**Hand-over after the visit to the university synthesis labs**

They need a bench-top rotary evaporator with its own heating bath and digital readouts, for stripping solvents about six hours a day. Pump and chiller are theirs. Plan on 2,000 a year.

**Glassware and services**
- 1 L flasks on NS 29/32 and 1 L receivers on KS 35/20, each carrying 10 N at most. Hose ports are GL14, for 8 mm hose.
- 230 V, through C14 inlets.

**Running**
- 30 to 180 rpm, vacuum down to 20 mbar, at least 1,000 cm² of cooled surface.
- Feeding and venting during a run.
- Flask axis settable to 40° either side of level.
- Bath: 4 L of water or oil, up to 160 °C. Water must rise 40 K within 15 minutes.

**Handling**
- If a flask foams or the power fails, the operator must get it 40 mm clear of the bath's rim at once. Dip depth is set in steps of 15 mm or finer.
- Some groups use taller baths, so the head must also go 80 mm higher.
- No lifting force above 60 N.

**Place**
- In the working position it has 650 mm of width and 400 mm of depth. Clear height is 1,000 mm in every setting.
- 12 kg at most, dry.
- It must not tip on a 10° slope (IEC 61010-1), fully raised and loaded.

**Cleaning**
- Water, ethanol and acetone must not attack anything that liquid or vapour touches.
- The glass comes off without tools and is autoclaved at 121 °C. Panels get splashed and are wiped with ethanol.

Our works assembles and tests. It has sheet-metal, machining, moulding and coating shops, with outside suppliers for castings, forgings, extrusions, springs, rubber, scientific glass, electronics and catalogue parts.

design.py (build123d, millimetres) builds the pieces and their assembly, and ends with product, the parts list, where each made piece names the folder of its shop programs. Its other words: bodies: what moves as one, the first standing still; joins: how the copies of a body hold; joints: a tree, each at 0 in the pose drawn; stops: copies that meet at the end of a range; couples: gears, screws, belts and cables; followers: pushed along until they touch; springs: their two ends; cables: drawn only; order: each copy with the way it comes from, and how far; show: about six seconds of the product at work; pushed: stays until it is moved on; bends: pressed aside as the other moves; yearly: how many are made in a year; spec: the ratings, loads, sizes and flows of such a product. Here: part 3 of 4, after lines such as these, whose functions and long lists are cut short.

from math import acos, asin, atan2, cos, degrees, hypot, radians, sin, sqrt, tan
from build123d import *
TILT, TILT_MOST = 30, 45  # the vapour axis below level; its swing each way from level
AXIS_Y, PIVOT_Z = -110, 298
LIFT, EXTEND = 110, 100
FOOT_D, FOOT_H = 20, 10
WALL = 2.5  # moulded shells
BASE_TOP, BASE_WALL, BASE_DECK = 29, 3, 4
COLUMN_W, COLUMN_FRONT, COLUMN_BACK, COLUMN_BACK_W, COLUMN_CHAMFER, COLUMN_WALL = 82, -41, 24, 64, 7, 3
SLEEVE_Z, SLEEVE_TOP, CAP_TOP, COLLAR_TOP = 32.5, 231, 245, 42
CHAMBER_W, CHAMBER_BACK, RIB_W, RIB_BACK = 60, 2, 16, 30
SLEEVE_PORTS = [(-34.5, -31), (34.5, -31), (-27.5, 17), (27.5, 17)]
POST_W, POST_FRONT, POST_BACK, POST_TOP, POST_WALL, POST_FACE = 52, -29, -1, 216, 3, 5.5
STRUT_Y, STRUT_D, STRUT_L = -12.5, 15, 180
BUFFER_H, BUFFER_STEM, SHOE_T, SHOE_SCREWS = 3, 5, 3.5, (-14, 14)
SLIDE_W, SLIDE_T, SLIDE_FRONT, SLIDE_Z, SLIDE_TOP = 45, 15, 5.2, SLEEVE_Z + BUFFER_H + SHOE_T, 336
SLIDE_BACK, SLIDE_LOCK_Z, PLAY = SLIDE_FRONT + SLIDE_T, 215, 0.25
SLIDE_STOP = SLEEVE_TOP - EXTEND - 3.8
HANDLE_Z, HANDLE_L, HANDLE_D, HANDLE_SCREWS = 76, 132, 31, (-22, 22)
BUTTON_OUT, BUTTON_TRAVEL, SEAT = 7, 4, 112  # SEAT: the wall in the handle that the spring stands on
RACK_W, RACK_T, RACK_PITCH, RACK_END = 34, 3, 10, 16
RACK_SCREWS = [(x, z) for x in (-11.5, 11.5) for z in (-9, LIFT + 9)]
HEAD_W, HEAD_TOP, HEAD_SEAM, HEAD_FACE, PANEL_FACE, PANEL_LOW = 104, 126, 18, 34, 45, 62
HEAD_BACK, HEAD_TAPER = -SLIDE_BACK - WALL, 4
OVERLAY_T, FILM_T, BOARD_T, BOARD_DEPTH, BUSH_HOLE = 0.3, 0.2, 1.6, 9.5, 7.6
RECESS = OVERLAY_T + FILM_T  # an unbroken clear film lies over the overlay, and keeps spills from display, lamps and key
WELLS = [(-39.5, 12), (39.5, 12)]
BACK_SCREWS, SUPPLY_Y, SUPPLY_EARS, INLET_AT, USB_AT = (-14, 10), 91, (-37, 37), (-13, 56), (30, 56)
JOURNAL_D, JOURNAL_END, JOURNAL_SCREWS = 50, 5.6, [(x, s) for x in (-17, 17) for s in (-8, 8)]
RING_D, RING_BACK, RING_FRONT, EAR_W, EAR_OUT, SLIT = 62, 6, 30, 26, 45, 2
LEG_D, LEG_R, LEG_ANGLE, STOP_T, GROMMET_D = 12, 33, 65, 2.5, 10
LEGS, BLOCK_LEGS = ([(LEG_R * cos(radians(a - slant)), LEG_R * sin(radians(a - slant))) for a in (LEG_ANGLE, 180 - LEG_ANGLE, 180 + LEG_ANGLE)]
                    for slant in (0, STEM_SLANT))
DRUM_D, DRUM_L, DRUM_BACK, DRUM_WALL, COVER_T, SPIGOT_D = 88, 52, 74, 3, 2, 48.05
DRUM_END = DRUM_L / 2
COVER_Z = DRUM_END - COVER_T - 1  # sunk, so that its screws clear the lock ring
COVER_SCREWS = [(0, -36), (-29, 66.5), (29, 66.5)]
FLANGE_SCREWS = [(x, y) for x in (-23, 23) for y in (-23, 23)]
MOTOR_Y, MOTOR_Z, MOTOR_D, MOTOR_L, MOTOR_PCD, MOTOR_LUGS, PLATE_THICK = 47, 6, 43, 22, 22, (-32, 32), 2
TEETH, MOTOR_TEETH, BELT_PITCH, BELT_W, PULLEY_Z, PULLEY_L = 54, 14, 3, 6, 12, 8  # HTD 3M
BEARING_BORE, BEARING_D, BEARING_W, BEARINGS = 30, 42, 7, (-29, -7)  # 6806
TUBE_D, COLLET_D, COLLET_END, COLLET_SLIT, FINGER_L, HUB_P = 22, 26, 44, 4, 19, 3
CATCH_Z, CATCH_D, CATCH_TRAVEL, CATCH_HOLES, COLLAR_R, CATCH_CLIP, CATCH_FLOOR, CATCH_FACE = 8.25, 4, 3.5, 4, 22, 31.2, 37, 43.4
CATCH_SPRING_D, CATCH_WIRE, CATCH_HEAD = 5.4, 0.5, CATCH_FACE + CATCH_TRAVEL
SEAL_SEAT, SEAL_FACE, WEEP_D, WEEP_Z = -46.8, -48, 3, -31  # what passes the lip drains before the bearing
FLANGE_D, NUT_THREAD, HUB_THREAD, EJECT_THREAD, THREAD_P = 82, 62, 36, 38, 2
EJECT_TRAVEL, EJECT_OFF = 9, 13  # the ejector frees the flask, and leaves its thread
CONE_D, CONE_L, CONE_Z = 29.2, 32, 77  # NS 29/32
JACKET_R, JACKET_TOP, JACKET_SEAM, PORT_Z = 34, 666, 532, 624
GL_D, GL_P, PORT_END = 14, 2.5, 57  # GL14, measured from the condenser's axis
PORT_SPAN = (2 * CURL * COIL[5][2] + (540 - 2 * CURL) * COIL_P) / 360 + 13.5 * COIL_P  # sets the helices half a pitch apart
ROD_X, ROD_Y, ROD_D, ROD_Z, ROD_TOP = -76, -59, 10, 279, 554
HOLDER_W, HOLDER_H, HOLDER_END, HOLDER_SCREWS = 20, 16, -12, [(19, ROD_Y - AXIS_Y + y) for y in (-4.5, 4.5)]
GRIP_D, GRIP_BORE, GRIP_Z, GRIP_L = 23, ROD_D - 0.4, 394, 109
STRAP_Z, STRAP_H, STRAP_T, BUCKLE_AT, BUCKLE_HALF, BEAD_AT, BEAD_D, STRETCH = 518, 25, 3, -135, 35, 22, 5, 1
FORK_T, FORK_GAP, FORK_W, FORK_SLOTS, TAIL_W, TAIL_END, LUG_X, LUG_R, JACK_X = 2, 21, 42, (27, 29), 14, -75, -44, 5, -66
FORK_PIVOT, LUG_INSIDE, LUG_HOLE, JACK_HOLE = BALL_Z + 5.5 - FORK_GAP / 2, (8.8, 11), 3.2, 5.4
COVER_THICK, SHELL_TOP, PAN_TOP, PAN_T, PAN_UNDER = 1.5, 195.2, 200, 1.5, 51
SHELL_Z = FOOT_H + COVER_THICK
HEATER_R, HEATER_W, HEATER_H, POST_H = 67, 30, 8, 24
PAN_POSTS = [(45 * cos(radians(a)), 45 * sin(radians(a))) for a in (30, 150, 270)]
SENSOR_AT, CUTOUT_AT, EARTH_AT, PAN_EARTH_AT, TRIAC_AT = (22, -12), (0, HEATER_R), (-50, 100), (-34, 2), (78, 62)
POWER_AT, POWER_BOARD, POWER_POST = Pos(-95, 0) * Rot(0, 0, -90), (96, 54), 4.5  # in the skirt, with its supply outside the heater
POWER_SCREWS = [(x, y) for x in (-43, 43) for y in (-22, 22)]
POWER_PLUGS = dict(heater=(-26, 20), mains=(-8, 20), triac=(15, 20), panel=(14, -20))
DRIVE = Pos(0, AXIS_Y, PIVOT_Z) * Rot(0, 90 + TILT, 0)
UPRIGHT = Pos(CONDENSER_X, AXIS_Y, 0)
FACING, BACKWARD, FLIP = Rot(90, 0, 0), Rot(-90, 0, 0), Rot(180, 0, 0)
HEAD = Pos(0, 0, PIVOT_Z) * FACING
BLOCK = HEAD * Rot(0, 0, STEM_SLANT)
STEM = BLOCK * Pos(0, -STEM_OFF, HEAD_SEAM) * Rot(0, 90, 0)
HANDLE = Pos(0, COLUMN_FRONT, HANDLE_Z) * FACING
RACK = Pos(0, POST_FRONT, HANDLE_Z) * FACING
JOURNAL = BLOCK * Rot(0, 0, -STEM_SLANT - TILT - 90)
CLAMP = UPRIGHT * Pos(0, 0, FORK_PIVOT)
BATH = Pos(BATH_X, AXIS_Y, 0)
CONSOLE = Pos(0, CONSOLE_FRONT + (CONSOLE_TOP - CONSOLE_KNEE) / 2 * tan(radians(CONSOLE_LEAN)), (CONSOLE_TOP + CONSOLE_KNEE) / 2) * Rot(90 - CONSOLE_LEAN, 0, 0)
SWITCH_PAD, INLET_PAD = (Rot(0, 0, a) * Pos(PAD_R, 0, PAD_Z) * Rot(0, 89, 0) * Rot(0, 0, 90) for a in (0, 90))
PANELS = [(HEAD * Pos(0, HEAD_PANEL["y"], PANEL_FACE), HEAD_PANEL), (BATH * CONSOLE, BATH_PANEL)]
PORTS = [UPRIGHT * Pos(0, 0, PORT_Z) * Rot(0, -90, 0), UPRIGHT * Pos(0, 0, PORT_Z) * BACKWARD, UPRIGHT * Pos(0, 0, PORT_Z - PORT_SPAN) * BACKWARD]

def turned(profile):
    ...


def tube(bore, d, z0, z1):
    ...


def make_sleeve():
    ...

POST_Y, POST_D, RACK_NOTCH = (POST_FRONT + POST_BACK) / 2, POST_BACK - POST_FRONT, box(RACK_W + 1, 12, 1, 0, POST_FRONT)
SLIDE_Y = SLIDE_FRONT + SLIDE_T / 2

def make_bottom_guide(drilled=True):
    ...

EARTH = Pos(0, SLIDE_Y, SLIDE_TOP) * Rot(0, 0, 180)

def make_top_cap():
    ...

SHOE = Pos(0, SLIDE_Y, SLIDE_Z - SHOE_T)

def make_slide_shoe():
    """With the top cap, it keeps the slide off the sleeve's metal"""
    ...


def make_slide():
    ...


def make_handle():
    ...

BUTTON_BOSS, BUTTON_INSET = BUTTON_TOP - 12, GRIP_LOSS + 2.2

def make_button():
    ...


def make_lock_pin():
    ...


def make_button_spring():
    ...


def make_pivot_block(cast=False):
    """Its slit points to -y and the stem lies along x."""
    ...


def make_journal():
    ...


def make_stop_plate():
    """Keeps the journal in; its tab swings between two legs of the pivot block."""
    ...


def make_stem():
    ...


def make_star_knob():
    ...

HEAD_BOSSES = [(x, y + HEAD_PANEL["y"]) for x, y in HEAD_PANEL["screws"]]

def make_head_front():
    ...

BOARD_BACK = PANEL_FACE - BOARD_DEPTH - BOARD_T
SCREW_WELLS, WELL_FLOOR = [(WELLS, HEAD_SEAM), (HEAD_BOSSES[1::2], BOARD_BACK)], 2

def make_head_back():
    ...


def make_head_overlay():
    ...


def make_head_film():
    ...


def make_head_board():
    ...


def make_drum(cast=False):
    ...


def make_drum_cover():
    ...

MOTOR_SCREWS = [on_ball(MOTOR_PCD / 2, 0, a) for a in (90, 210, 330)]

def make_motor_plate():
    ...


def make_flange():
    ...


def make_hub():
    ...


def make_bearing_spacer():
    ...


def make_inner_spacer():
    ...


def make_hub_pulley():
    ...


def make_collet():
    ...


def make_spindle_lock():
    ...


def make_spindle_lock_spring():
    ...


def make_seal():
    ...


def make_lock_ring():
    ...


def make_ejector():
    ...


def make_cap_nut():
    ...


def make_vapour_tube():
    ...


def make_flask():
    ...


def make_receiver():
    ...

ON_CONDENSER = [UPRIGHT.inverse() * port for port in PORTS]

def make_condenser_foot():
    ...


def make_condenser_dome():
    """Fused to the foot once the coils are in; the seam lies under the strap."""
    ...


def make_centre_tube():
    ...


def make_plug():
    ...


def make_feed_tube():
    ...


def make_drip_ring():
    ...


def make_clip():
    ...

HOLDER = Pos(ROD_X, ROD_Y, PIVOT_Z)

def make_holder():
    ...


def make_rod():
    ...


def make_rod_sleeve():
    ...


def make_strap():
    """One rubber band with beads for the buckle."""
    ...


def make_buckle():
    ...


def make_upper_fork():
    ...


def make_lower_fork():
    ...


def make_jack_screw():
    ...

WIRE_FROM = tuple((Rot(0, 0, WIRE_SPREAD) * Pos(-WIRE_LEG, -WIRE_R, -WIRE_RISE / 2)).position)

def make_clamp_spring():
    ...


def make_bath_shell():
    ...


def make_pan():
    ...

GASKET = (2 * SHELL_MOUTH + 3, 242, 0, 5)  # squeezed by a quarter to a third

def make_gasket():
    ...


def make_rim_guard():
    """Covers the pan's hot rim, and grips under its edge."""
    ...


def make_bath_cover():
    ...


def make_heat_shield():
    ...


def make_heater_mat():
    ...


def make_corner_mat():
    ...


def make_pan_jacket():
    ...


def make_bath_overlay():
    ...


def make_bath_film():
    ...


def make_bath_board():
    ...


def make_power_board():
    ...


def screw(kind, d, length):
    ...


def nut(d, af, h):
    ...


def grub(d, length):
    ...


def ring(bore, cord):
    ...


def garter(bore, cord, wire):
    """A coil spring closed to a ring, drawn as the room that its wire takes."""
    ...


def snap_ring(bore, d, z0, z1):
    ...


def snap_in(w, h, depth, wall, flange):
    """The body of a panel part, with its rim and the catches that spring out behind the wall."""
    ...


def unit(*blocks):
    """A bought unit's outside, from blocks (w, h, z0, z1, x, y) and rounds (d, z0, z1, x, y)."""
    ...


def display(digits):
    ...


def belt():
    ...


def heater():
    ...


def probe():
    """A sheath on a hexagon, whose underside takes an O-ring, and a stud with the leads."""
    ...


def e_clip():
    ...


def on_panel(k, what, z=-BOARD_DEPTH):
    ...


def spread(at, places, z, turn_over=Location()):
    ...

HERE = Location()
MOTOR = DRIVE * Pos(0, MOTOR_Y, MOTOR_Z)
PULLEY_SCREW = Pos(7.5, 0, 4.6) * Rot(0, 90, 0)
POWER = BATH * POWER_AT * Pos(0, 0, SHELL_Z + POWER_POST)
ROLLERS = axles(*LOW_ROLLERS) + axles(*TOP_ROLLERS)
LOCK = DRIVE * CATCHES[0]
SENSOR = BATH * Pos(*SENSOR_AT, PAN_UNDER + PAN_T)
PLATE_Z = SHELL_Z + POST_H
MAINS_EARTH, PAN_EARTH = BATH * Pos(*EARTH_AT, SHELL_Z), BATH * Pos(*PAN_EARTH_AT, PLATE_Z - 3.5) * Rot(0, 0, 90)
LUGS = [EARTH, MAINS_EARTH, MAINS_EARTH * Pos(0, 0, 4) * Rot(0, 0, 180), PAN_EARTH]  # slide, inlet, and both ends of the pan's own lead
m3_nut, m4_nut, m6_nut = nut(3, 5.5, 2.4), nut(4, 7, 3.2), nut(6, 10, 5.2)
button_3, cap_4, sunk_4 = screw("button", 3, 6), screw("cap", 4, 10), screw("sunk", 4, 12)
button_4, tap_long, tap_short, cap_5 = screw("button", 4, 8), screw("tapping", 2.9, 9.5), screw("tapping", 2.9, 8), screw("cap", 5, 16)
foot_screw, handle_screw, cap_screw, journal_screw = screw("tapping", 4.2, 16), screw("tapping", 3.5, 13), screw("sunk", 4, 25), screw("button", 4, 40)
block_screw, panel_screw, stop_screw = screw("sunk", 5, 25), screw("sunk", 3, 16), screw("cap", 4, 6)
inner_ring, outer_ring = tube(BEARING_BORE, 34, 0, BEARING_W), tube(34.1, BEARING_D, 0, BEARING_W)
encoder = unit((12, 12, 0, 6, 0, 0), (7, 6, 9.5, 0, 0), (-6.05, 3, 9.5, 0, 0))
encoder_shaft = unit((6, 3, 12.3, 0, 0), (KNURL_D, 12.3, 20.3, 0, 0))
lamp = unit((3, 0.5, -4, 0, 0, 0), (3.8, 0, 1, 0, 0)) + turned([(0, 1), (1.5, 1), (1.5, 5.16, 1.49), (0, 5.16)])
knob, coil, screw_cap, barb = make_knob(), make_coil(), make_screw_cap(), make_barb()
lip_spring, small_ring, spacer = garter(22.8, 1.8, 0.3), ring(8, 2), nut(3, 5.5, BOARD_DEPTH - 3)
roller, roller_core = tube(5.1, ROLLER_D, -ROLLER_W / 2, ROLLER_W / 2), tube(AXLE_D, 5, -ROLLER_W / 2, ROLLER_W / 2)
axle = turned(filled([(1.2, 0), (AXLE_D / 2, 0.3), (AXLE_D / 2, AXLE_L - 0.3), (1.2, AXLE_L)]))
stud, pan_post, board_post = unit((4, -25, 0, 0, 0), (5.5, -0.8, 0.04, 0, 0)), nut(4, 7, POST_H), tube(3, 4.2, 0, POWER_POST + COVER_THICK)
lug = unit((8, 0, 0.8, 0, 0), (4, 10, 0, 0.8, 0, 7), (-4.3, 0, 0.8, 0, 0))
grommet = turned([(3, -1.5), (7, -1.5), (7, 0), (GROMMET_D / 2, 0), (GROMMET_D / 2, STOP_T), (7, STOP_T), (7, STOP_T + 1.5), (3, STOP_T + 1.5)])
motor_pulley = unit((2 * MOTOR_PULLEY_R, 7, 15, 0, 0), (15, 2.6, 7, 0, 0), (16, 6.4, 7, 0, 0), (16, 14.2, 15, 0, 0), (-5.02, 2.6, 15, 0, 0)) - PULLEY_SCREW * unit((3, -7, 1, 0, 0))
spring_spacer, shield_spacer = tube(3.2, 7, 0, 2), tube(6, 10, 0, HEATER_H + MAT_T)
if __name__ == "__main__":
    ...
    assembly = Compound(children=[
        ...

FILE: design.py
        Pos(0, STRUT_Y, SLEEVE_TOP) * unit((STRUT_D, -STRUT_L, 0, 0, 0), (6, 0, 8, 0, 0), (-6.1, -STRUT_L, -8, 0, 0)),  # Gas spring-1
        make_sleeve(),  # Sleeve-1
        make_bottom_guide(),  # Bottom guide-1
        *[at * sunk_4 for at in spread(HERE, SLEEVE_PORTS, BASE_TOP, FLIP) + spread(SHOE, [(x, 0) for x in SHOE_SCREWS], 0, FLIP)],  # Guide screw
        *[at * roller for at in ROLLERS],  # Roller
        *[at * roller_core for at in ROLLERS],  # Roller inner ring
        *[at * Pos(0, 0, -4.5) * axle for at in ROLLERS],  # Roller axle
        Pos(0, SLIDE_Y, SLEEVE_Z) * unit((10, 0, BUFFER_H, 0, 0), (BUFFER_STEM + 0.3, -3, 0, 0, 0)),  # Buffer-1
        make_top_cap(),  # Top cap-1
        *[at * cap_screw for at in spread(HERE, SLEEVE_PORTS, CAP_TOP)],  # Top cap screw
        HANDLE * make_handle(),  # Handle-1
        *[at * handle_screw for at in spread(HANDLE, [(0, y) for y in HANDLE_SCREWS], -COLUMN_WALL, FLIP)],  # Handle screw
        HANDLE * make_lock_pin(),  # Lock pin-1
        HANDLE * make_button(),  # Button-1
        HANDLE * Pos(0, 0, SEAT) * make_button_spring(),  # Button spring-1
        make_slide(),  # Slide-1
        SHOE * make_slide_shoe(),  # Slide shoe-1
        Pos(0, SLIDE_BACK, SLIDE_LOCK_Z) * BACKWARD * (unit((6, 0, 16, 0, 0), (12, 16, 24, 0, 0)) + Pos(0, 0, 24) * nut(0.1, 28, 10)),  # Slide lock screw-1
        BLOCK * make_pivot_block(),  # Pivot block-1
        *[at * block_screw for at in spread(HEAD, LEGS, -SLIDE_BACK, FLIP)],  # Block screw
        JOURNAL * make_journal(),  # Journal-1
        JOURNAL * Pos(0, 0, JOURNAL_END - STOP_T) * make_stop_plate(),  # Stop plate-1
        JOURNAL * Pos(0, 0, JOURNAL_END - STOP_T) * grommet,  # Grommet-1
        *[at * journal_screw for at in spread(JOURNAL, JOURNAL_SCREWS, JOURNAL_END - STOP_T, FLIP)],  # Journal screw
        STEM * make_stem(),  # Stem-1
        STEM * Pos(0, 0, EAR_W / 2) * tube(6.4, 12, 0, 1.6),  # Stem washer-1
        STEM * make_star_knob(),  # Star knob-1
        HEAD * make_head_front(),  # Head front-1
        HEAD * make_head_back(),  # Head back-1
        *[at * tap_long for at in spread(HEAD, WELLS, HEAD_SEAM - WELL_FLOOR, FLIP) + spread(HEAD, HEAD_BOSSES[1::2], BOARD_BACK - WELL_FLOOR, FLIP)
          + spread(HEAD, [(x, SUPPLY_Y) for x in SUPPLY_EARS], 9 - SLIDE_BACK)],  # Shell screw
        *[at * tap_short for at in spread(HEAD, HEAD_BOSSES[::2], BOARD_BACK, FLIP)],  # Board screw
        *[at * button_4 for at in spread(HEAD, [(0, y) for y in BACK_SCREWS], HEAD_BACK, FLIP) + [EARTH * Pos(0, 0, 0.8)]
          + spread(MOTOR, [(x, 0) for x in MOTOR_LUGS], PLATE_THICK) + spread(BATH, PAN_POSTS, FOOT_H, FLIP)
          + spread(RACK, RACK_SCREWS, RACK_T) + spread(HEAD, [(0, SLIDE_STOP - PIVOT_Z)], -SLIDE_FRONT)],  # Button screw
        *[at * lug for at in LUGS],  # Earth lug
        HEAD * Pos(0, SUPPLY_Y, 7 - SLIDE_BACK) * unit((64, 36, 0, 28, 0, 0), (82, 10, 0, 2, 0, 0), *[(-3.2, 0, 2, x, 0) for x in SUPPLY_EARS]),  # Power supply-1
        HEAD * Pos(*INLET_AT, HEAD_BACK) * FLIP * (snap_in(47.4, 27.4, 24, WALL, 1.3) + Pos(17, 0, 3) * Box(10, 18, 4) - Pos(-10, 0, -6) * Box(17, 24, 16)),  # Head inlet-1
        HEAD * Pos(*USB_AT, HEAD_BACK) * FLIP * (snap_in(14, 13, 22, WALL, 1.5) - Pos(0, 0, -2) * Box(8.5, 7.8, 9)),  # USB socket-1
        PANELS[0][0] * Pos(0, 0, -RECESS) * make_head_overlay(),  # Head overlay-1
        PANELS[0][0] * Pos(0, 0, -FILM_T) * make_head_film(),  # Head film-1
        PANELS[0][0] * Pos(0, 0, -BOARD_DEPTH - BOARD_T) * make_head_board(),  # Head board-1
        on_panel(0, "knob", -3.5)[0] * tube(7, 12, 0, 1.2),  # Head encoder seal-1
        on_panel(0, "display")[0] * display(4),  # Speed display-1
        on_panel(0, "key")[0] * unit((6, 6, 0, 4, 0, 0), (5.4, 4, BOARD_DEPTH - FILM_T, 0, 0)),  # Key-1
        *[at * lamp for k in (0, 1) for at in on_panel(k, "lamps", 4 - BOARD_DEPTH)],  # LED
        *[on_panel(k, "knob")[0] * encoder for k in (0, 1)],  # Encoder
        *[on_panel(k, "knob")[0] * encoder_shaft for k in (0, 1)],  # Encoder shaft
        *[on_panel(k, "knob", 1)[0] * knob for k in (0, 1)],  # Knob
        DRIVE * make_drum(),  # Drum-1
        DRIVE * Pos(0, 0, COVER_Z) * make_drum_cover(),  # Drum cover-1
        DRIVE * make_flange(),  # Flange-1
        *[at * cap_4 for at in spread(DRIVE, FLANGE_SCREWS + HOLDER_SCREWS, DRUM_WALL - DRUM_END)],  # Flange screw
        *[DRIVE * Pos(0, 0, z) * outer_ring for z in BEARINGS],  # Bearing outer ring
        *[DRIVE * Pos(0, 0, z) * inner_ring for z in BEARINGS],  # Bearing inner ring
        DRIVE * make_bearing_spacer(),  # Bearing spacer-1
        DRIVE * make_inner_spacer(),  # Inner spacer-1
        DRIVE * snap_ring(38.6, 43.2, 0, 1.5),  # Bore snap ring-1
        DRIVE * snap_ring(29, 33.6, -30.5, -29),  # Shaft snap ring-1
        DRIVE * snap_ring(38.8, 43.4, 20, 21.5),  # Pulley snap ring-1
        DRIVE * make_hub(),  # Hub-1
        DRIVE * make_hub_pulley(),  # Hub pulley-1
        MOTOR * make_motor_plate(),  # Motor plate-1
        MOTOR * unit((MOTOR_D, -MOTOR_L, 0, 0, 0), (12, 0, 2, 0, 0), (-5.05, -12, 2, 0, 0), *[(-3, -6, 0, *p) for p in MOTOR_SCREWS]),  # Motor-1
        MOTOR * unit((5, -12, 15, 0, 0)),  # Motor shaft-1
        MOTOR * motor_pulley,  # Motor pulley-1
        MOTOR * PULLEY_SCREW * grub(3, 5),  # Pulley screw-1
        *[at * button_3 for at in spread(DRIVE, COVER_SCREWS, COVER_Z + COVER_T) + spread(MOTOR, MOTOR_SCREWS, PLATE_THICK) + spread(POWER, POWER_SCREWS, BOARD_T)],  # Small button screw
        DRIVE * Pos(0, 0, PULLEY_Z + 1.6) * belt(),  # Belt-1
        LOCK * make_spindle_lock(),  # Spindle lock-1
        LOCK * Pos(0, 0, CATCH_FLOOR) * make_spindle_lock_spring(),  # Spindle lock spring-1
        LOCK * Pos(0, 0, CATCH_CLIP) * e_clip(),  # Spindle lock clip-1
        DRIVE * make_collet(),  # Collet-1
        DRIVE * make_lock_ring(),  # Lock ring-1
        DRIVE * make_ejector(),  # Ejector-1
        DRIVE * make_vapour_tube(),  # Vapour tube-1
        DRIVE * make_flask(),  # Flask-1
        DRIVE * make_clip(),  # Clip-1
        DRIVE * make_seal(),  # Seal-1
        DRIVE * Pos(0, 0, SEAL_SEAT + 0.8) * ring(42, 2),  # Seal O-ring-1
        *[DRIVE * Pos(0, 0, z) * lip_spring for z in (-36, -39.5)],  # Lip spring
        DRIVE * Rot(0, 0, 36) * make_cap_nut(),  # Cap nut-1
        DRIVE * Pos(0, 0, -57) * garter(42, 6, 0.6),  # Spring ring-1
        UPRIGHT * make_condenser_foot(),  # Condenser foot-1
        UPRIGHT * make_condenser_dome(),  # Condenser dome-1
        UPRIGHT * Pos(0, 0, PORT_Z - PORT_SPAN / 2) * make_centre_tube(),  # Centre tube-1
        UPRIGHT * Pos(0, 0, PORT_Z) * coil,  # Coil-1
        UPRIGHT * Pos(0, 0, PORT_Z - PORT_SPAN) * Rot(0, 180, 0) * coil,  # Coil-2
        *[at * Pos(0, 0, PORT_END + 0.8) * small_ring for at in PORTS],  # Port O-ring
        *[at * barb for at in PORTS],  # Barb
        *[at * screw_cap for at in PORTS],  # Screw cap
        DRIVE * make_plug(),  # Stopcock plug-1
        DRIVE * make_feed_tube(),  # Feed tube-1
        DRIVE * make_drip_ring(),  # Drip ring-1
        UPRIGHT * make_receiver(),  # Receiver-1
        CLAMP * make_lower_fork(),  # Lower fork-1
        CLAMP * FLIP * make_upper_fork(),  # Upper fork-1
        CLAMP * Pos(LUG_X, -13, 0) * FACING * turned([(0, -27.8), (2.6, -26, 1.7, -27.3), (1.5, -26), (1.5, 0), (2.6, 0), (0, 1.8, 1.7, 1.3)]),  # Clamp rivet-1
        CLAMP * Pos(LUG_X, 0, 0) * FACING * make_clamp_spring(),  # Clamp spring-1
        *[CLAMP * Pos(LUG_X, 0, 0) * side * Pos(0, 0, LUG_INSIDE[0] - 2.04) * spring_spacer for side in (FACING, BACKWARD)],  # Spring spacer
        CLAMP * Pos(JACK_X, 0, -FORK_GAP / 2) * unit((JACK_HOLE, -0.9, 0, 0, 0), (7.9, 0, 2, 0, 0), (-4, -0.9, 2, 0, 0)),  # Clamp nut-1
        CLAMP * Pos(JACK_X, 0, 0) * make_jack_screw(),  # Jack screw-1
        HOLDER * make_holder(),  # Rod holder-1
        HOLDER * Pos(-ROD_D / 2 - 6, 0, 0) * Rot(0, -90, 0) * grub(5, 6),  # Set screw-1
        Pos(ROD_X, ROD_Y, 0) * make_rod(),  # Support rod-1
        Pos(ROD_X, ROD_Y, ROD_Z - 1.6) * tube(6.4, 18, 0, 1.6),  # Rod washer-1
        *[at * m6_nut for at in (Pos(ROD_X, ROD_Y, ROD_Z - 6.8), Pos(0, STRUT_Y, BASE_TOP - BASE_DECK - 5.2))],  # Rod nut
        Pos(ROD_X, ROD_Y, GRIP_Z) * make_rod_sleeve(),  # Rod sleeve-1
        UPRIGHT * Pos(0, 0, STRAP_Z) * make_strap(),  # Strap-1
        UPRIGHT * Pos(0, 0, STRAP_Z) * make_buckle(),  # Buckle-1
        BATH * make_bath_shell(),  # Bath shell-1
        BATH * make_pan(),  # Pan-1
        BATH * Pos(0, 0, (SHELL_TOP + PAN_TOP - PAN_T - GASKET[3]) / 2) * make_gasket(),  # Pan gasket-1
        BATH * make_rim_guard(),  # Rim guard-1
        BATH * Pos(0, 0, FOOT_H) * make_bath_cover(),  # Bath cover-1
        *[at * stud for at in spread(BATH, PAN_POSTS + [PAN_EARTH_AT], PAN_UNDER)],  # Weld stud
        *[at * pan_post for at in spread(BATH, PAN_POSTS, SHELL_Z)],  # Pan post
        *[at * shield_spacer for at in spread(BATH, PAN_POSTS, PLATE_Z + COVER_THICK)],  # Shield spacer
        BATH * Pos(0, 0, PLATE_Z) * make_heat_shield(),  # Heat shield-1
        BATH * Pos(0, 0, PLATE_Z + COVER_THICK) * make_heater_mat(),  # Heater mat-1
        BATH * Pos(0, 0, PAN_UNDER - HEATER_H) * make_corner_mat(),  # Corner mat-1
        BATH * Pos(0, 0, PAN_UNDER) * make_pan_jacket(),  # Pan jacket-1
        BATH * Pos(0, 0, PAN_UNDER - HEATER_H) * heater(),  # Heater-1
        SENSOR * probe(),  # Sensor-1
        SENSOR * Pos(0, 0, 0.8) * small_ring,  # Sensor O-ring-1
        SENSOR * Pos(0, 0, -PAN_T - 4) * nut(8, 13, 4),  # Sensor nut-1
        BATH * Pos(*CUTOUT_AT, PAN_UNDER - HEATER_H) * unit((4, 0, 5, 0, 0), (17, -8, 0, 0, 0), (12.6, -14, -8, 0, 0)),  # Cut-out-1
        BATH * Pos(*EARTH_AT, FOOT_H) * FLIP * screw("button", 4, 12),  # Earth screw-1
        *[at * Pos(0, 0, 0.8) * m4_nut for at in LUGS[1:] + [PAN_EARTH * Pos(0, 0, -4)]],  # Earth nut
        *[at * board_post for at in spread(POWER, POWER_SCREWS, -POWER_POST - COVER_THICK)],  # Board standoff
        POWER * make_power_board(),  # Power board-1
        BATH * Pos(*TRIAC_AT, SHELL_Z) * unit((10, 15.5, 0, 1.3, 0, -5), (10, 9, 0, 4.5, 0, -8.3), (-3.6, 0, 2, 0, 0)),  # Triac-1
        BATH * Pos(*TRIAC_AT, FOOT_H) * FLIP * button_3,  # Small button screw-11
        BATH * SWITCH_PAD * (snap_in(19, 12.8, 17, 3.1, 1) + Pos(0, 0, 1.6) * Rot(0, 5, 0) * Box(16, 10, 2.4)),  # Bath switch-1
        BATH * INLET_PAD * (snap_in(31, 27.4, 24, 3.1, 1.5) - Pos(-4, 0, -6) * Box(17, 24, 16)),  # Bath inlet-1
        PANELS[1][0] * Pos(0, 0, -RECESS) * make_bath_overlay(),  # Bath overlay-1
        PANELS[1][0] * Pos(0, 0, -FILM_T) * make_bath_film(),  # Bath film-1
        PANELS[1][0] * Pos(0, 0, -BOARD_DEPTH - BOARD_T) * make_bath_board(),  # Bath board-1
        on_panel(1, "display")[0] * display(3),  # Temperature display-1
        *[at * panel_screw for at in on_panel(1, "screws", -RECESS)],  # Panel screw
        on_panel(1, "knob", -3.5)[0] * tube(7, 12, 0, 0.6),  # Encoder seal-1
        *[at * spacer for at in on_panel(1, "screws")],  # Panel spacer
        *[at * m3_nut for at in on_panel(1, "screws", -BOARD_DEPTH - BOARD_T - 2.4) + [BATH * Pos(*TRIAC_AT, SHELL_Z + 1.3)]],  # Small nut
    ])


# ================================================================ Product
WHITE, BLACK, RED, GREY = "#ececee", "#141414", "#dd1414", "#8c99a3"
GLASS, STEEL, BAR, PROFILE, ACETAL = "borosilicate glass 3.3", "stainless steel 304", "stainless steel 303", "aluminium 6063-T6", "acetal (POM)"
MADE = {
    "Base": ("aluminium A380", "#dedee0 paint"), "Ballast": ("mild steel S235", "zinc steel"), "Post": (PROFILE, "aluminium"), "Rack": (STEEL, "stainless steel"), "Sleeve": (PROFILE, "#d8d8da paint"),
    "Top guide": (ACETAL, "black plastic"), "Bottom guide": (ACETAL, BLACK + " plastic"), "Top cap": (ACETAL, BLACK + " plastic"), "Slide": (PROFILE, "aluminium"), "Slide shoe": (ACETAL, "black plastic"),

    "Handle": ("PA6-GF30", BLACK + " plastic"), "Button": (ACETAL, BLACK + " plastic"), "Lock pin": (BAR, "stainless steel"), "Button spring": (STEEL, "stainless steel"),
    "Pivot block": ("aluminium A356", "aluminium"), "Journal": ("aluminium 6061-T6", "aluminium"), "Stop plate": (STEEL, "stainless steel"), "Stem": ("stainless steel 420", "stainless steel"),
    "Star knob": ("bakelite", BLACK + " plastic"), "Head front": ("PBT-GF30 V0", WHITE + " plastic"), "Head back": ("PBT-GF30 V0", WHITE + " plastic"),
    "Head overlay": ("PET", GREY + " plastic"), "Head film": ("PET", "clear"), "Head board": ("FR4", "green plastic"), "Knob": (ACETAL, "#2c3238 plastic"),
    "Drum": ("aluminium A380", WHITE + " paint"), "Drum cover": ("aluminium 5052-H32", WHITE + " paint"), "Flange": ("aluminium 6061-T6", BLACK + " paint"),
    "Bearing spacer": ("aluminium 6061-T6", "aluminium"), "Inner spacer": (BAR, "stainless steel"), "Hub": (BAR, "stainless steel"), "Hub pulley": (ACETAL, "black plastic"), "Motor plate": (STEEL, "stainless steel"),
    "Collet": (ACETAL, "black plastic"), "Spindle lock": (BAR, "blackened steel"), "Spindle lock spring": (STEEL, "stainless steel"),
    "Seal": ("PTFE", "#3a3a3c plastic"),  # a graphite-filled grade
    "Lock ring": ("PP-GF30", BLACK + " plastic"), "Ejector": ("PP-GF30", BLACK + " plastic"), "Cap nut": ("PP-GF30", BLACK + " plastic"),
    **{name: (GLASS, "clear") for name in ("Vapour tube", "Flask", "Condenser foot", "Condenser dome", "Centre tube", "Coil", "Stopcock plug", "Receiver")},
    "Feed tube": ("FEP", "clear"), "Drip ring": ("FEP", "clear"), "Clip": (ACETAL, RED + " plastic"), "Barb": ("PP", "clear"), "Screw cap": ("PBT-GF30", RED + " plastic"),
    "Lower fork": (STEEL, "stainless steel"), "Upper fork": (STEEL, "stainless steel"), "Clamp spring": ("stainless spring steel 301", "stainless steel"), "Jack screw": (BAR, "stainless steel"),
    "Rod holder": ("aluminium 6061-T6", BLACK + " paint"), "Support rod": (BAR, "stainless steel"), "Rod sleeve": ("rubber EPDM", "black rubber"),
    "Strap": ("rubber EPDM", "black rubber"), "Buckle": (ACETAL, RED + " plastic"),
    "Bath shell": ("PBT-GF30 V0", WHITE + " plastic"), "Pan": ("aluminium 3003-H14", "#48484a paint"), "Pan gasket": ("foam", "grey rubber"), "Rim guard": ("foam", "grey rubber"),  # soft silicone sponge
    "Bath cover": ("galvanised steel DX51D", "#262626 paint"), "Heat shield": ("galvanised steel DX51D", "zinc steel"),
    **{name: ("felt", "white fabric") for name in ("Heater mat", "Corner mat", "Pan jacket")},  # glass-fibre needle felt for 500 C
    "Bath overlay": ("PET", GREY + " plastic"), "Bath film": ("PET", "clear"), "Bath board": ("FR4", "green plastic"), "Power board": ("FR4", "green plastic"),  # the controllers' firmware is left out
}
STANDARD = {
    "Foot screw": "TAPPING 4.2x16", "Post screw": "ISO4762 M5x16", "Stop screw": "ISO4762 M4x6", "Guide screw": "ISO10642 M4x12",
    "Top cap screw": "ISO10642 M4x25", "Handle screw": "TAPPING 3.5x13", "Block screw": "ISO10642 M5x25", "Journal screw": "ISO7380 M4x40", "Stem washer": "ISO7089 M6",
    "Shell screw": "TAPPING 2.9x9.5", "Board screw": "TAPPING 2.9x8", "Button screw": "ISO7380 M4x8", "Flange screw": "ISO4762 M4x10", "Small button screw": "ISO7380 M3x6",
    "Clamp rivet": "RIVET 3x26", "Set screw": "ISO4026 M5x6", "Pulley screw": "ISO4026 M3x5", "Clamp nut": "CLINCH M4", "Earth screw": "ISO7380 M4x12", "Rod nut": "ISO4032 M6", "Earth nut": "ISO4032 M4",
    "Board standoff": "STANDOFF M3x6", "Panel screw": "ISO10642 M3x16", "Small nut": "ISO4032 M3", "LED": "LED 3",
    "Roller axle": "ISO2338 3x10", "Spindle lock clip": "DIN6799 3.2", "Sensor nut": "ISO4035 M8",
}
GAS_SPRING, BEARING, MOTOR_UNIT = "gas spring 15/6, 60 N, 150 stroke", "stainless ball bearing S6806-2RS 30x42x7", "flat brushless motor 24 V 30 W, 80 N mm, with driver and Hall output"
ENCODER, ROLLER = "rotary encoder EC11 with push switch and knurled shaft, 20 detents", "stainless ball bearing S693-2Z 3x8x4"
UNITS = {  # what it is sold as, finish, material, grams
    "Foot": ("screw-on rubber foot 20 x 10 with steel washer", "black rubber", "rubber", 3), "Gas spring": (GAS_SPRING, "black paint", "steel", 80), "Gas spring rod": (GAS_SPRING, "chrome", "steel", 40),
    "Slide lock screw": ("lobed thumb screw M6x16", "black plastic", "steel", 16), "Earth lug": ("toothed ring terminal M4", "brass", "brass", 0.5),
    "Power supply": ("potted power supply 230 V to 24 V 45 W", "black plastic", "PBT", 130), "Head inlet": ("mains inlet C14 250 V 10 A with switch and fuse T1A", "black plastic", "PA6", 28),
    "USB socket": ("panel USB-B socket with serial converter", "black plastic", "PA6", 10), "Key": ("tactile switch 6 x 6", "#c8c8c8 plastic", "PA6", 1),
    "Speed display": ("LED display, four digits of 14 mm", "#38060a plastic", "epoxy", 8), "Temperature display": ("LED display, three digits of 14 mm", "#38060a plastic", "epoxy", 6),
    "Encoder": (ENCODER, "zinc steel", "steel", 4), "Encoder shaft": (ENCODER, "aluminium", "aluminium", 1),
    "Bearing outer ring": (BEARING, "stainless steel", "stainless steel 440C", 15), "Bearing inner ring": (BEARING, "stainless steel", "stainless steel 440C", 10),
    "Roller": (ROLLER, "stainless steel", "stainless steel 440C", 0.6), "Roller inner ring": (ROLLER, "stainless steel", "stainless steel 440C", 0.3),
    "Buffer": ("push-in rubber buffer 10 x 3", "black rubber", "rubber", 0.4), "Bore snap ring": ("snap ring without lugs SB 42, 2.3 x 1.5", "blackened steel", "spring steel", 3),
    "Shaft snap ring": ("snap ring without lugs SW 30, 2.3 x 1.5", "blackened steel", "spring steel", 2.5), "Pulley snap ring": ("snap ring without lugs SW 40, 2.3 x 1.5", "blackened steel", "spring steel", 3),
    "Motor": (MOTOR_UNIT, "steel", "steel", 110), "Motor shaft": (MOTOR_UNIT, "steel", "steel", 5), "Motor pulley": ("flanged timing pulley HTD 3M, 14 teeth, bore 5", "aluminium", "aluminium", 3),
    "Belt": ("toothed belt HTD 204-3M-6", "black rubber", "rubber", 3), "Seal O-ring": ("O-ring 42 x 2 FKM", "black rubber", "rubber FKM", 0.8),
    "Port O-ring": ("O-ring 8 x 2 FFKM", "black rubber", "rubber FFKM", 0.2), "Lip spring": ("garter spring 22.8 x 1.8", "stainless steel", "stainless steel 316", 0.5),
    "Spring ring": ("garter spring 42 x 6", "stainless steel", "stainless steel 316", 8), "Rod washer": ("washer ISO 7093 M6", "stainless steel", "stainless steel", 3),
    "Weld stud": ("weld stud M4x25", "aluminium", "aluminium 5052-H32", 1), "Pan post": ("hexagon standoff M4x24", "stainless steel", "stainless steel", 5),
    "Shield spacer": ("spacer 6 x 10 x 14", "white ceramic", "ceramic", 2), "Sensor O-ring": ("O-ring 8 x 2 FKM", "black rubber", "rubber FKM", 0.2),
    "Encoder seal": ("sealing washer 7 x 12 x 0.6", "grey rubber", "silicone", 0.1), "Head encoder seal": ("sealing washer 7 x 12 x 1.2", "grey rubber", "silicone", 0.1),
    "Heater": ("sheathed ring heater 230 V 1200 W on a spreader, for furnace brazing", "aluminium", "aluminium 3003", 260),  # its ends are sealed after the furnace
    "Sensor": ("immersion temperature sensor Pt1000, M8", "stainless steel", "stainless steel 316", 12),
    "Cut-out": ("thermal cut-out 220 C 250 V 10 A with M4 stud", "white ceramic", "ceramic", 6), "Triac": ("insulated triac BTA16-600B", "black plastic", "epoxy", 2),
    "Bath switch": ("snap-in rocker switch 250 V 10 A", "black plastic", "PA6", 5),
    "Bath inlet": ("mains inlet C14 250 V 10 A with fuse T8A", "black plastic", "PA6", 14), "Panel spacer": ("hexagon standoff M3x6.5", "white plastic", "PA6", 0.2),
    "Spring spacer": ("spacer 3.2 x 7 x 2", "stainless steel", "stainless steel", 0.4), "Grommet": ("grommet, bore 6, for a 10 hole in 2.5 sheet", "black rubber", "rubber", 0.5),
}


def thread(male, d, pitch, z0, z1, at=HERE):
    return {"male": male, "d": d, "pitch": pitch, "from": list((at * Pos(0, 0, z0)).position), "to": list((at * Pos(0, 0, z1)).position)}


THREADS = {
    "Flange": [thread(True, NUT_THREAD, THREAD_P, -51, -41)], "Cap nut": [thread(False, NUT_THREAD, THREAD_P, -39, -54)],
    "Hub": [thread(True, HUB_THREAD, HUB_P, 40, 27)], "Ejector": [thread(False, EJECT_THREAD, THREAD_P, 53, 66.5)],
    "Lock ring": [thread(False, HUB_THREAD, HUB_P, 28, 42), thread(True, EJECT_THREAD, THREAD_P, 66, 53)],
    "Screw cap": [thread(False, GL_D, GL_P, 45, 58)], "Condenser foot": [thread(True, GL_D, GL_P, PORT_END, 46, ON_CONDENSER[2])],
    "Condenser dome": [thread(True, GL_D, GL_P, PORT_END, 46, at) for at in ON_CONDENSER[:2]],
    "Stem": [thread(True, 6, 1, -14, 8)], "Pivot block": [thread(False, 6, 1, -EAR_W / 2, -SLIT / 2, BLOCK.inverse() * STEM)],
    "Jack screw": [thread(True, 4, 0.7, -12.5, -3.5)], "Slide lock screw": [thread(True, 6, 1, 0, 16)], "Gas spring rod": [thread(True, 6, 1, -12, 0)],
    "Gas spring": [thread(True, 6, 1, 8, 0)], "Top cap": [thread(False, 6, 1, SLEEVE_TOP, SLEEVE_TOP + 10, Pos(0, STRUT_Y))],
    "Weld stud": [thread(True, 4, 0.7, -25, -0.8)], "Pan post": [thread(False, 4, 0.7, 0, POST_H)], "Panel spacer": [thread(False, 3, 0.5, 0, BOARD_DEPTH - 3)],
    "Heater": [thread(False, 4, 0.7, 0, 6, Pos(*CUTOUT_AT))], "Cut-out": [thread(True, 4, 0.7, 5, 0)], "Sensor": [thread(True, 8, 1.25, -8, 0)],
    "Motor pulley": [thread(False, 3, 0.5, 0, -5, PULLEY_SCREW)], "Motor": [thread(False, 3, 0.5, 0, -6, Pos(*p)) for p in MOTOR_SCREWS],
}
pieces = {name: {"folder": name.lower().replace(" ", "_"), "material": material, "finish": finish} for name, (material, finish) in MADE.items()}
pieces |= {name: {"bought": sold} for name, sold in STANDARD.items()}
pieces |= {name: dict(zip(("bought", "finish", "material", "grams"), facts)) for name, facts in UNITS.items()}
for name, listed in THREADS.items():
    pieces[name]["threads"] = listed
# The clip's rings are 3 thick and spring open
for name in ("Bore snap ring", "Shaft snap ring", "Pulley snap ring", "Lip spring", "Spring ring", "Feed tube", "Clip", "Seal"):
    pieces[name]["flexible"] = True
pieces["LED"]["finish"] = "#a01010 plastic"


def copies(name, *numbers):
    """Copies by number; two numbers give all from the first to the second."""
    return [f"{name}-{n}" for n in (range(numbers[0], numbers[1] + 1) if len(numbers) == 2 else numbers)]


def one(*names):
    return [name + "-1" for name in names]


def point(at, x=0, y=0, z=0):
    return [round(v, 3) for v in (at * Pos(x, y, z)).position]


def way(at, x=0, y=0, z=1):
    return [round(v, 6) for v in (at * Pos(x, y, z)).position - at.position]


def put(names, towards=None, travel=30, **more):
    names = [names if names[0] == "@" or names[-1].isdigit() else names + "-1"] if isinstance(names, str) else names
    return {"put": names, **({"from": towards, "travel": travel} if towards else {}), **more}


def group(name, *steps):
    return {"group": name, "steps": list(steps)}


def joint(name, kind, on, moves, at, axis=None, **more):
    return {"name": name, "type": kind, "on": on, "moves": moves, "at": point(at), "axis": axis or way(at), **more}


def lead(d, colour, start, end, *between):
    """A wire from one terminal to another; each is a body and a frame whose z points out of it."""
    stations = [[body, point(at), way(at)] for body, at in (start, *between)] + [[end[0], point(end[1]), way(end[1], z=-1)]]
    return {"d": d, "finish": colour + " plastic", "through": stations}


def plug(k, name):
    return ("head", "stand")[k], PANELS[k][0] * Pos(*PANELS[k][1]["plugs"][name], -BOARD_DEPTH - BOARD_T) * FLIP


def terminal(name, x=0):
    return "stand", POWER * Pos(*POWER_PLUGS[name], BOARD_T) * Pos(x, 0, 0)


def head_inlet(x, y):
    return "head", HEAD * Pos(INLET_AT[0] + x, INLET_AT[1] + y, HEAD_BACK + 24)


def supply(x, y):
    return "head", HEAD * Pos(x, SUPPLY_Y + y, 35 - SLIDE_BACK)


def behind(pad_, x, y, depth):
    return "stand", BATH * pad_ * Pos(x, y, -depth) * FLIP


def under_pan(place, x=0, drop=14):
    return "stand", BATH * Pos(place[0] + x, place[1], PAN_UNDER - HEATER_H - drop) * FLIP


def on_floor(x, y, heading, z=21):
    return "stand", BATH * Pos(x, y, z) * Rot(0, 0, heading) * Rot(0, 90, 0)


def act(name, joint_, start, end, grip, at, hold, by, curve, source="worked"):
    return {"act": name, "joint": joint_, "from": start, "to": end, "grip": grip + "-1", "at": at, "hold": hold + "-1", "by": by, "curve": curve, "source": source}


UP, DOWN, FRONT, REAR, LEFT, RIGHT = [0, 0, 1], [0, 0, -1], [0, -1, 0], [0, 1, 0], [-1, 0, 0], [1, 0, 0]
FLASKWARD, COOLWARD, OUTSIDE, INSIDE = way(DRIVE), way(DRIVE, z=-1), way(CONSOLE), way(CONSOLE, z=-1)
LUG_END = Pos(0, 12, 0.4) * BACKWARD
RAISED, PINCHED = {"lift": LIFT, "extend": EXTEND}, {"jack": -1260, "pinch": 6}

product = {
    "name": "Rotary evaporator with heating bath", "yearly": 2000, "pieces": pieces,
    "bodies": {
        "stand": one("Base"),  # also takes the bath, which is a unit of its own and only stands beside it
        "carriage": one("Sleeve", "Bottom guide", "Top cap", "Handle", "Gas spring", "Button spring", "Buffer") + copies("Guide screw", 1, 4) + copies("Top cap screw", 1, 4) + copies("Handle screw", 1, 2)
        + copies("Roller inner ring", 1, 2) + copies("Roller axle", 1, 2), **{f"roller {n}": [f"Roller-{n}"] for n in range(1, 5)},
        "button": one("Lock pin", "Button"), "slide lock": one("Slide lock screw"), "tilt knob": one("Stem", "Star knob"),
        "head": one("Slide", "Slide shoe", "Pivot block", "Stem washer", "Head front", "Head back", "Earth lug", "Power supply", "Head inlet", "USB socket", "Head overlay", "Head film", "Head board", "Speed display", "Key", "Encoder", "Head encoder seal")
        + ["Button screw-13"] + copies("Guide screw", 5, 6) + copies("Block screw", 1, 3) + copies("Shell screw", 1, 6) + copies("Board screw", 1, 2) + copies("Button screw", 1, 3) + copies("LED", 1, 2),
        "speed knob": one("Encoder shaft", "Knob"), "heat knob": ["Encoder shaft-2", "Knob-2"],
        "drive": one("Journal", "Stop plate", "Grommet", "Drum", "Drum cover", "Flange", "Bearing spacer", "Bore snap ring", "Spindle lock spring", "Seal O-ring", "Motor plate", "Motor", "Belt", "Seal", "Cap nut", "Spring ring", "Condenser foot",
                     "Condenser dome", "Centre tube", "Rod holder", "Set screw", "Support rod", "Rod washer", "Rod nut",
                     "Rod sleeve", "Strap", "Buckle") + copies("Journal screw", 1, 4) + copies("Flange screw", 1, 6) + copies("Bearing outer ring", 1, 2) + copies("Button screw", 4, 5)
        + copies("Small button screw", 1, 6) + copies("Lip spring", 1, 2) + copies("Coil", 1, 2) + copies("Port O-ring", 1, 3) + copies("Barb", 1, 3) + copies("Screw cap", 1, 3),
        "rotor": one("Motor shaft", "Motor pulley", "Pulley screw"),
        "hub": one("Hub", "Hub pulley", "Inner spacer", "Shaft snap ring", "Pulley snap ring", "Collet", "Vapour tube") + copies("Bearing inner ring", 1, 2),  # the collet follows the lock ring by half a millimetre
        "spindle lock": one("Spindle lock", "Spindle lock clip"),
        "lock ring": one("Lock ring"), "ejector": one("Ejector"), "flask": one("Flask"), "clip": one("Clip"),
        "receiver": one("Receiver"), "clamp": one("Lower fork", "Clamp rivet", "Clamp spring", "Clamp nut") + copies("Spring spacer", 1, 2),
        "plug": one("Stopcock plug", "Feed tube", "Drip ring"), "jaw": one("Upper fork"), "jack": one("Jack screw"),
    },
    "joins": [
        *[[ring_, "Hub-1", "press"] for ring_ in copies("Bearing inner ring", 1, 2)],
        ["Button-1", "Lock pin-1", "press"], ["Star knob-1", "Stem-1", "overmould"], ["Hub pulley-1", "Hub-1", "press"],
        *[[f"Knob-{n}", f"Encoder shaft-{n}", "press"] for n in (1, 2)], ["Head overlay-1", "Head front-1", "glue"], ["Bath overlay-1", "Bath shell-1", "glue"],
        *[[part, "Head board-1", "solder"] for part in one("Speed display", "Key", "Encoder") + copies("LED", 1, 2)],
        *[[part, "Bath board-1", "solder"] for part in ["Temperature display-1", "Encoder-2"] + copies("LED", 3, 5)],
        *[[part, "Head back-1", "snap"] for part in one("Head inlet", "USB socket")], *[[part, "Bath shell-1", "snap"] for part in one("Bath inlet", "Bath switch")],
        ["Collet-1", "Vapour tube-1", "snap"], ["Drip ring-1", "Feed tube-1", "press"], ["Buffer-1", "Bottom guide-1", "press"], ["Heater-1", "Pan-1", "braze"],
        *[[f"Roller axle-{n}", guide, "press"] for n, guide in enumerate(["Bottom guide-1"] * 2 + ["Top guide-1"] * 2, 1)],
        *[[f"{unit_} film-1", f"{unit_} overlay-1", "glue"] for unit_ in ("Head", "Bath")],
        ["Feed tube-1", "Stopcock plug-1", "press"], ["Clamp nut-1", "Lower fork-1", "press"],  # over a barb; self-clinching
        ["Condenser dome-1", "Condenser foot-1", "weld"], ["Coil-1", "Condenser dome-1", "weld"], ["Coil-2", "Condenser foot-1", "weld"],
        *[[coil_, "Centre tube-1", "weld"] for coil_ in copies("Coil", 1, 2)],  # glass, fused in the flame
        ["Rim guard-1", "Pan-1", "press"], ["Rod sleeve-1", "Support rod-1", "press"], ["Strap-1", "Support rod-1", "press"], ["Buckle-1", "Strap-1", "press"],  # stretched on, and beads pushed into sockets
        *[[part, "Pan-1", "weld"] for part in copies("Weld stud", 1, 4)], *[[part, "Bath cover-1", "press"] for part in copies("Board standoff", 1, 4)],
    ],
    "joints": [  # slide lock, tilt knob, tube lock and jack have their working travel; nothing stops them from being unscrewed further
        joint("button", "slide", "carriage", "button", HANDLE, REAR, range=[0, BUTTON_TRAVEL]),
        joint("lift", "slide", "stand", "carriage", Pos(0, POST_Y, POST_TOP), range=[0, LIFT], after={"button": BUTTON_TRAVEL}, holds_by=["Lock pin-1", "Rack-1"]),  # locks at every notch
        *[joint(f"roller {n}", "hinge", "carriage" if n < 3 else "stand", f"roller {n}", at) for n, at in enumerate(ROLLERS, 1)],
        joint("slide lock", "screw", "carriage", "slide lock", Pos(0, RIB_BACK, SLIDE_LOCK_Z), REAR, pitch=1, range=[0, 180]),
        joint("extend", "slide", "carriage", "head", Pos(0, SLIDE_Y, SLEEVE_TOP), range=[0, EXTEND], after={"slide lock": 180}, holds_by=["Slide lock screw-1", "Slide-1"]),
        joint("tilt knob", "screw", "head", "tilt knob", STEM, pitch=1, range=[0, 180]),
        joint("tilt", "hinge", "head", "drive", HEAD, REAR, range=[-TILT_MOST - TILT, TILT_MOST - TILT], after={**RAISED, "tilt knob": 180}, holds_by=["Pivot block-1", "Journal-1"]),
        joint("motor", "hinge", "drive", "rotor", MOTOR), joint("spin", "hinge", "drive", "hub", DRIVE),
        joint("spindle lock", "slide", "drive", "spindle lock", LOCK * Pos(0, 0, CATCH_FLOOR), way(LOCK, z=-1), range=[0, CATCH_TRAVEL]),
        joint("tube lock", "screw", "hub", "lock ring", DRIVE, pitch=HUB_P, range=[0, 60], after={"clip": 40, "spindle lock": CATCH_TRAVEL}),
        joint("clip", "slide", "hub", "clip", DRIVE, FRONT, range=[0, 40], loose=True),  # snaps on and off
        joint("flask", "slide", "hub", "flask", DRIVE, range=[0, CONE_L + 4], loose=True, after={"lift": LIFT, "clip": 40}),
        joint("eject", "screw", "lock ring", "ejector", DRIVE, pitch=THREAD_P, range=[0, 360 * EJECT_OFF / THREAD_P], comes_out=True, after={"lift": LIFT, "clip": 40}),
        joint("stopcock", "hinge", "drive", "plug", DRIVE, lifts_off=True),
        joint("clamp", "slide", "drive", "clamp", CLAMP, LEFT, range=[0, 45], comes_out=True, after=PINCHED),
        joint("receiver", "slide", "drive", "receiver", CLAMP, DOWN, range=[0, 20], comes_out=True, after={**PINCHED, "clamp": 45}, holds_by=["Lower fork-1", "Receiver-1"]),
        joint("jack", "screw", "clamp", "jack", CLAMP * Pos(JACK_X, 0, 0), pitch=0.7, range=[-1260, 0]),
        joint("pinch", "hinge", "clamp", "jaw", CLAMP * Pos(LUG_X, 0, 0), FRONT, range=[0, 6], after={"jack": -1260}),
        joint("set speed", "hinge", "head", "speed knob", on_panel(0, "knob")[0]), joint("set heat", "hinge", "stand", "heat knob", on_panel(1, "knob")[0]),  # both also push in to start
    ],
    "stops": [
        {"joint": "button", "at": 0, "between": ["Lock pin-1", "Handle-1"]}, {"joint": "button", "at": BUTTON_TRAVEL, "between": ["Button-1", "Handle-1"]},
        {"joint": "lift", "at": 0, "between": ["Bottom guide-1", "Base-1"]}, {"joint": "lift", "at": LIFT, "between": ["Bottom guide-1", "Stop screw-1"]},
        {"joint": "extend", "at": 0, "between": ["Slide shoe-1", "Buffer-1"]}, {"joint": "extend", "at": EXTEND, "between": ["Button screw-13", "Top cap-1"]},
        *[{"joint": "tilt", "at": a - TILT, "between": ["Stop plate-1", "Pivot block-1"]} for a in (-TILT_MOST, TILT_MOST)],
        {"joint": "spindle lock", "at": 0, "between": ["Spindle lock clip-1", "Drum-1"]}, {"joint": "spindle lock", "at": CATCH_TRAVEL, "between": ["Spindle lock-1", "Drum-1"]},
        {"joint": "pinch", "at": 0, "between": ["Upper fork-1", "Condenser foot-1"]}, {"joint": "pinch", "at": 6, "between": ["Upper fork-1", "Jack screw-1"]},
    ],
    "couples": [{"follows": "spin", "drive": "motor", "between": ["Hub pulley-1", "Motor pulley-1"], "belt": "Belt-1"},
                *[{"follows": f"roller {n}", "drive": "lift", "between": [f"Roller-{n}", "Post-1" if n < 3 else "Sleeve-1"], "friction": True} for n in range(1, 5)]],
    "followers": [{"joint": "flask", "between": ["Flask-1", "Ejector-1"], "pushed": True}],
    "bends": [["Clip-1", "Vapour tube-1"], ["Clip-1", "Flask-1"]],
    "springs": [
        {"copy": "Button spring-1", "from": ["carriage", point(HANDLE, z=SEAT)], "to": ["button", point(HANDLE, z=BUTTON_BOSS)]},
        {"copy": "Spindle lock spring-1", "from": ["drive", point(LOCK, z=CATCH_FLOOR)], "to": ["spindle lock", point(LOCK, z=CATCH_HEAD)]},
        {"copy": "Clamp spring-1", "from": ["clamp", point(CLAMP * Pos(LUG_X, 0, 0) * FACING, *WIRE_FROM)], "to": ["jaw", point(CLAMP * Pos(LUG_X, 0, 0) * FACING * FLIP, *WIRE_FROM)]},
    ],
    "order": [  # machine screws in lift, tilt clamp and drive are set with thread locker
        group("heated pan", put("Pan"), put("Heater", DOWN)),
        group("sensor", put("Sensor"), put("Sensor O-ring", DOWN)),
        group("pan", put("@heated pan"), put(copies("Weld stud", 1, 4), DOWN), put("@sensor", UP), put(one("Sensor nut", "Cut-out") + ["Earth nut-3"], DOWN), put("Pan jacket", in_place="wound"),
              put(copies("Shield spacer", 1, 3) + ["Corner mat-1"], DOWN), put("Heater mat", DOWN), put("Heat shield", DOWN), put(copies("Pan post", 1, 3), DOWN), put("Earth lug-4", DOWN), put("Earth nut-4", DOWN)),
        group("bath board", put("Bath board"), put(["Temperature display-1", "Encoder-2", "Encoder shaft-2"] + copies("LED", 3, 5), OUTSIDE), put("Encoder seal", OUTSIDE)),
        group("cover", put("Bath cover"), put(copies("Board standoff", 1, 4), DOWN), put(one("Power board", "Triac") + ["Earth lug-2"], UP), put(["Earth screw-1", "Small button screw-11"], DOWN),
              put(copies("Small button screw", 7, 10) + ["Earth nut-1", "Small nut-5"], UP), put("Earth lug-3", UP), put("Earth nut-2", UP)),
        group("bath", put("Bath shell"), put(copies("Panel screw", 1, 4), OUTSIDE), put(copies("Panel spacer", 1, 4), INSIDE), put("@bath board", INSIDE), put(copies("Small nut", 1, 4), INSIDE),
              put("Bath overlay", OUTSIDE), put("Bath film", OUTSIDE), put("Knob-2", OUTSIDE), put("Bath switch", way(SWITCH_PAD)), put("Bath inlet", REAR), put("Pan gasket", UP), put("@pan", UP, 200), put("@cover", DOWN),
              put(copies("Button screw", 6, 8) + copies("Foot", 6, 9), DOWN), put(copies("Foot screw", 6, 9), DOWN), put("Rim guard", in_place="opened")),  # stretched over the rim
        group("post", put("Post"), put("Rack", FRONT), put(copies("Button screw", 9, 12), FRONT), put("Stop screw-1", LEFT), put("Stop screw-2", RIGHT)),
        *[group(guide.lower(), put(guide), *[step for n in (first, first + 1) for step in (put([f"Roller-{n}", f"Roller inner ring-{n}"], UP), put(f"Roller axle-{n}", way(ROLLERS[n - 1])))], *more)
          for guide, first, more in (("Bottom guide", 1, [put("Buffer", UP)]), ("Top guide", 3, []))],
        group("column", put("Sleeve"), put("Lock pin", FRONT), put("Handle", FRONT, 150), put(copies("Handle screw", 1, 2), REAR, 85),
              put("@post", DOWN, 200, aside={"Lock pin-1": [0, BUTTON_TRAVEL, 0]}), put("Button spring", FRONT), put("Button", FRONT), put("@bottom guide", DOWN), put(copies("Guide screw", 1, 4), DOWN), put("@top guide", UP), put(copies("Post screw", 5, 6), UP)),
        group("cap", put("Top cap"), put(one("Gas spring", "Gas spring rod"), DOWN)),
        group("slide", put("Slide"), put("Button screw-13", FRONT), put("Slide shoe", DOWN), put(copies("Guide screw", 5, 6), DOWN)),
        group("stop", put("Stop plate"), put("Grommet", in_place="opened")),  # squeezed into its hole
        group("spindle", put("Flange"), put(one("Bearing outer ring", "Bearing inner ring"), FLASKWARD, 50), put(one("Bearing spacer", "Inner spacer"), FLASKWARD, 40),
              put(["Bearing outer ring-2", "Bearing inner ring-2"], FLASKWARD), put("Bore snap ring", FLASKWARD), put("Hub", FLASKWARD, 50), put("Shaft snap ring", COOLWARD)),
        group("motor", put(one("Motor", "Motor shaft")), put("Motor plate", FLASKWARD), put(copies("Small button screw", 4, 6), FLASKWARD), put("Motor pulley", FLASKWARD), put("Pulley screw", way(MOTOR * PULLEY_SCREW), 10)),
        group("drum", put("Drum"), put("@spindle", COOLWARD, 80), put("Rod holder", COOLWARD), put(copies("Flange screw", 1, 6), FLASKWARD, 70), put("@motor", FLASKWARD, 60),
              put("Spindle lock spring", way(LOCK)), put("Spindle lock", way(LOCK)), put("Spindle lock clip", FLASKWARD),
              put(copies("Button screw", 4, 5), FLASKWARD, 40), put("Hub pulley", FLASKWARD, 40), put("Pulley snap ring", FLASKWARD), put("Belt", in_place="wound"), put("Drum cover", FLASKWARD), put(copies("Small button screw", 1, 3), FLASKWARD)),  # the belt is laid on with the motor plate slack
        group("head board", put("Head board"), put(one("Speed display", "Key", "Encoder", "Encoder shaft") + copies("LED", 1, 2), FRONT), put("Head encoder seal", FRONT)),
        group("head", put("Head front"), put("@head board", REAR, 40), put(copies("Board screw", 1, 2), REAR), put("Head overlay", FRONT), put("Head film", FRONT), put("Knob", FRONT), put("Pivot block", REAR),
              put("Journal", FRONT, 45), put("@drum", FRONT), put("@stop", REAR), put(copies("Journal screw", 1, 4), REAR, 50)),
        group("back", put("Head back"), put("Power supply", FRONT, 60), put(copies("Shell screw", 5, 6), FRONT, 60), put(one("Head inlet", "USB socket"), REAR)),
        group("tilt knob", put("Stem"), put("Star knob", way(STEM))),
        group("seal", put("Seal"), put("Lip spring-2", in_place="opened"), put("Lip spring-1", in_place="opened")),  # these and the spring ring are stretched on
        group("coils", put("Centre tube"), put("Coil-1", along="Centre tube-1"), put("Coil-2", along="Coil-1")),
        group("condenser", put("Condenser foot"), put("@coils", UP, 160), put("Condenser dome", UP, 110), put("Cap nut", FLASKWARD), put("Spring ring", in_place="opened"),
              *[put(f"{name}-{n}", way(at), 50) for n, at in enumerate(PORTS, 1) for name in ("Port O-ring", "Barb", "Screw cap")]),
        group("rod", put("Support rod"), put("Rod sleeve", UP, 170)),
        group("plug", put("Stopcock plug"), put("Feed tube", FLASKWARD), put("Drip ring", FLASKWARD, 360)),
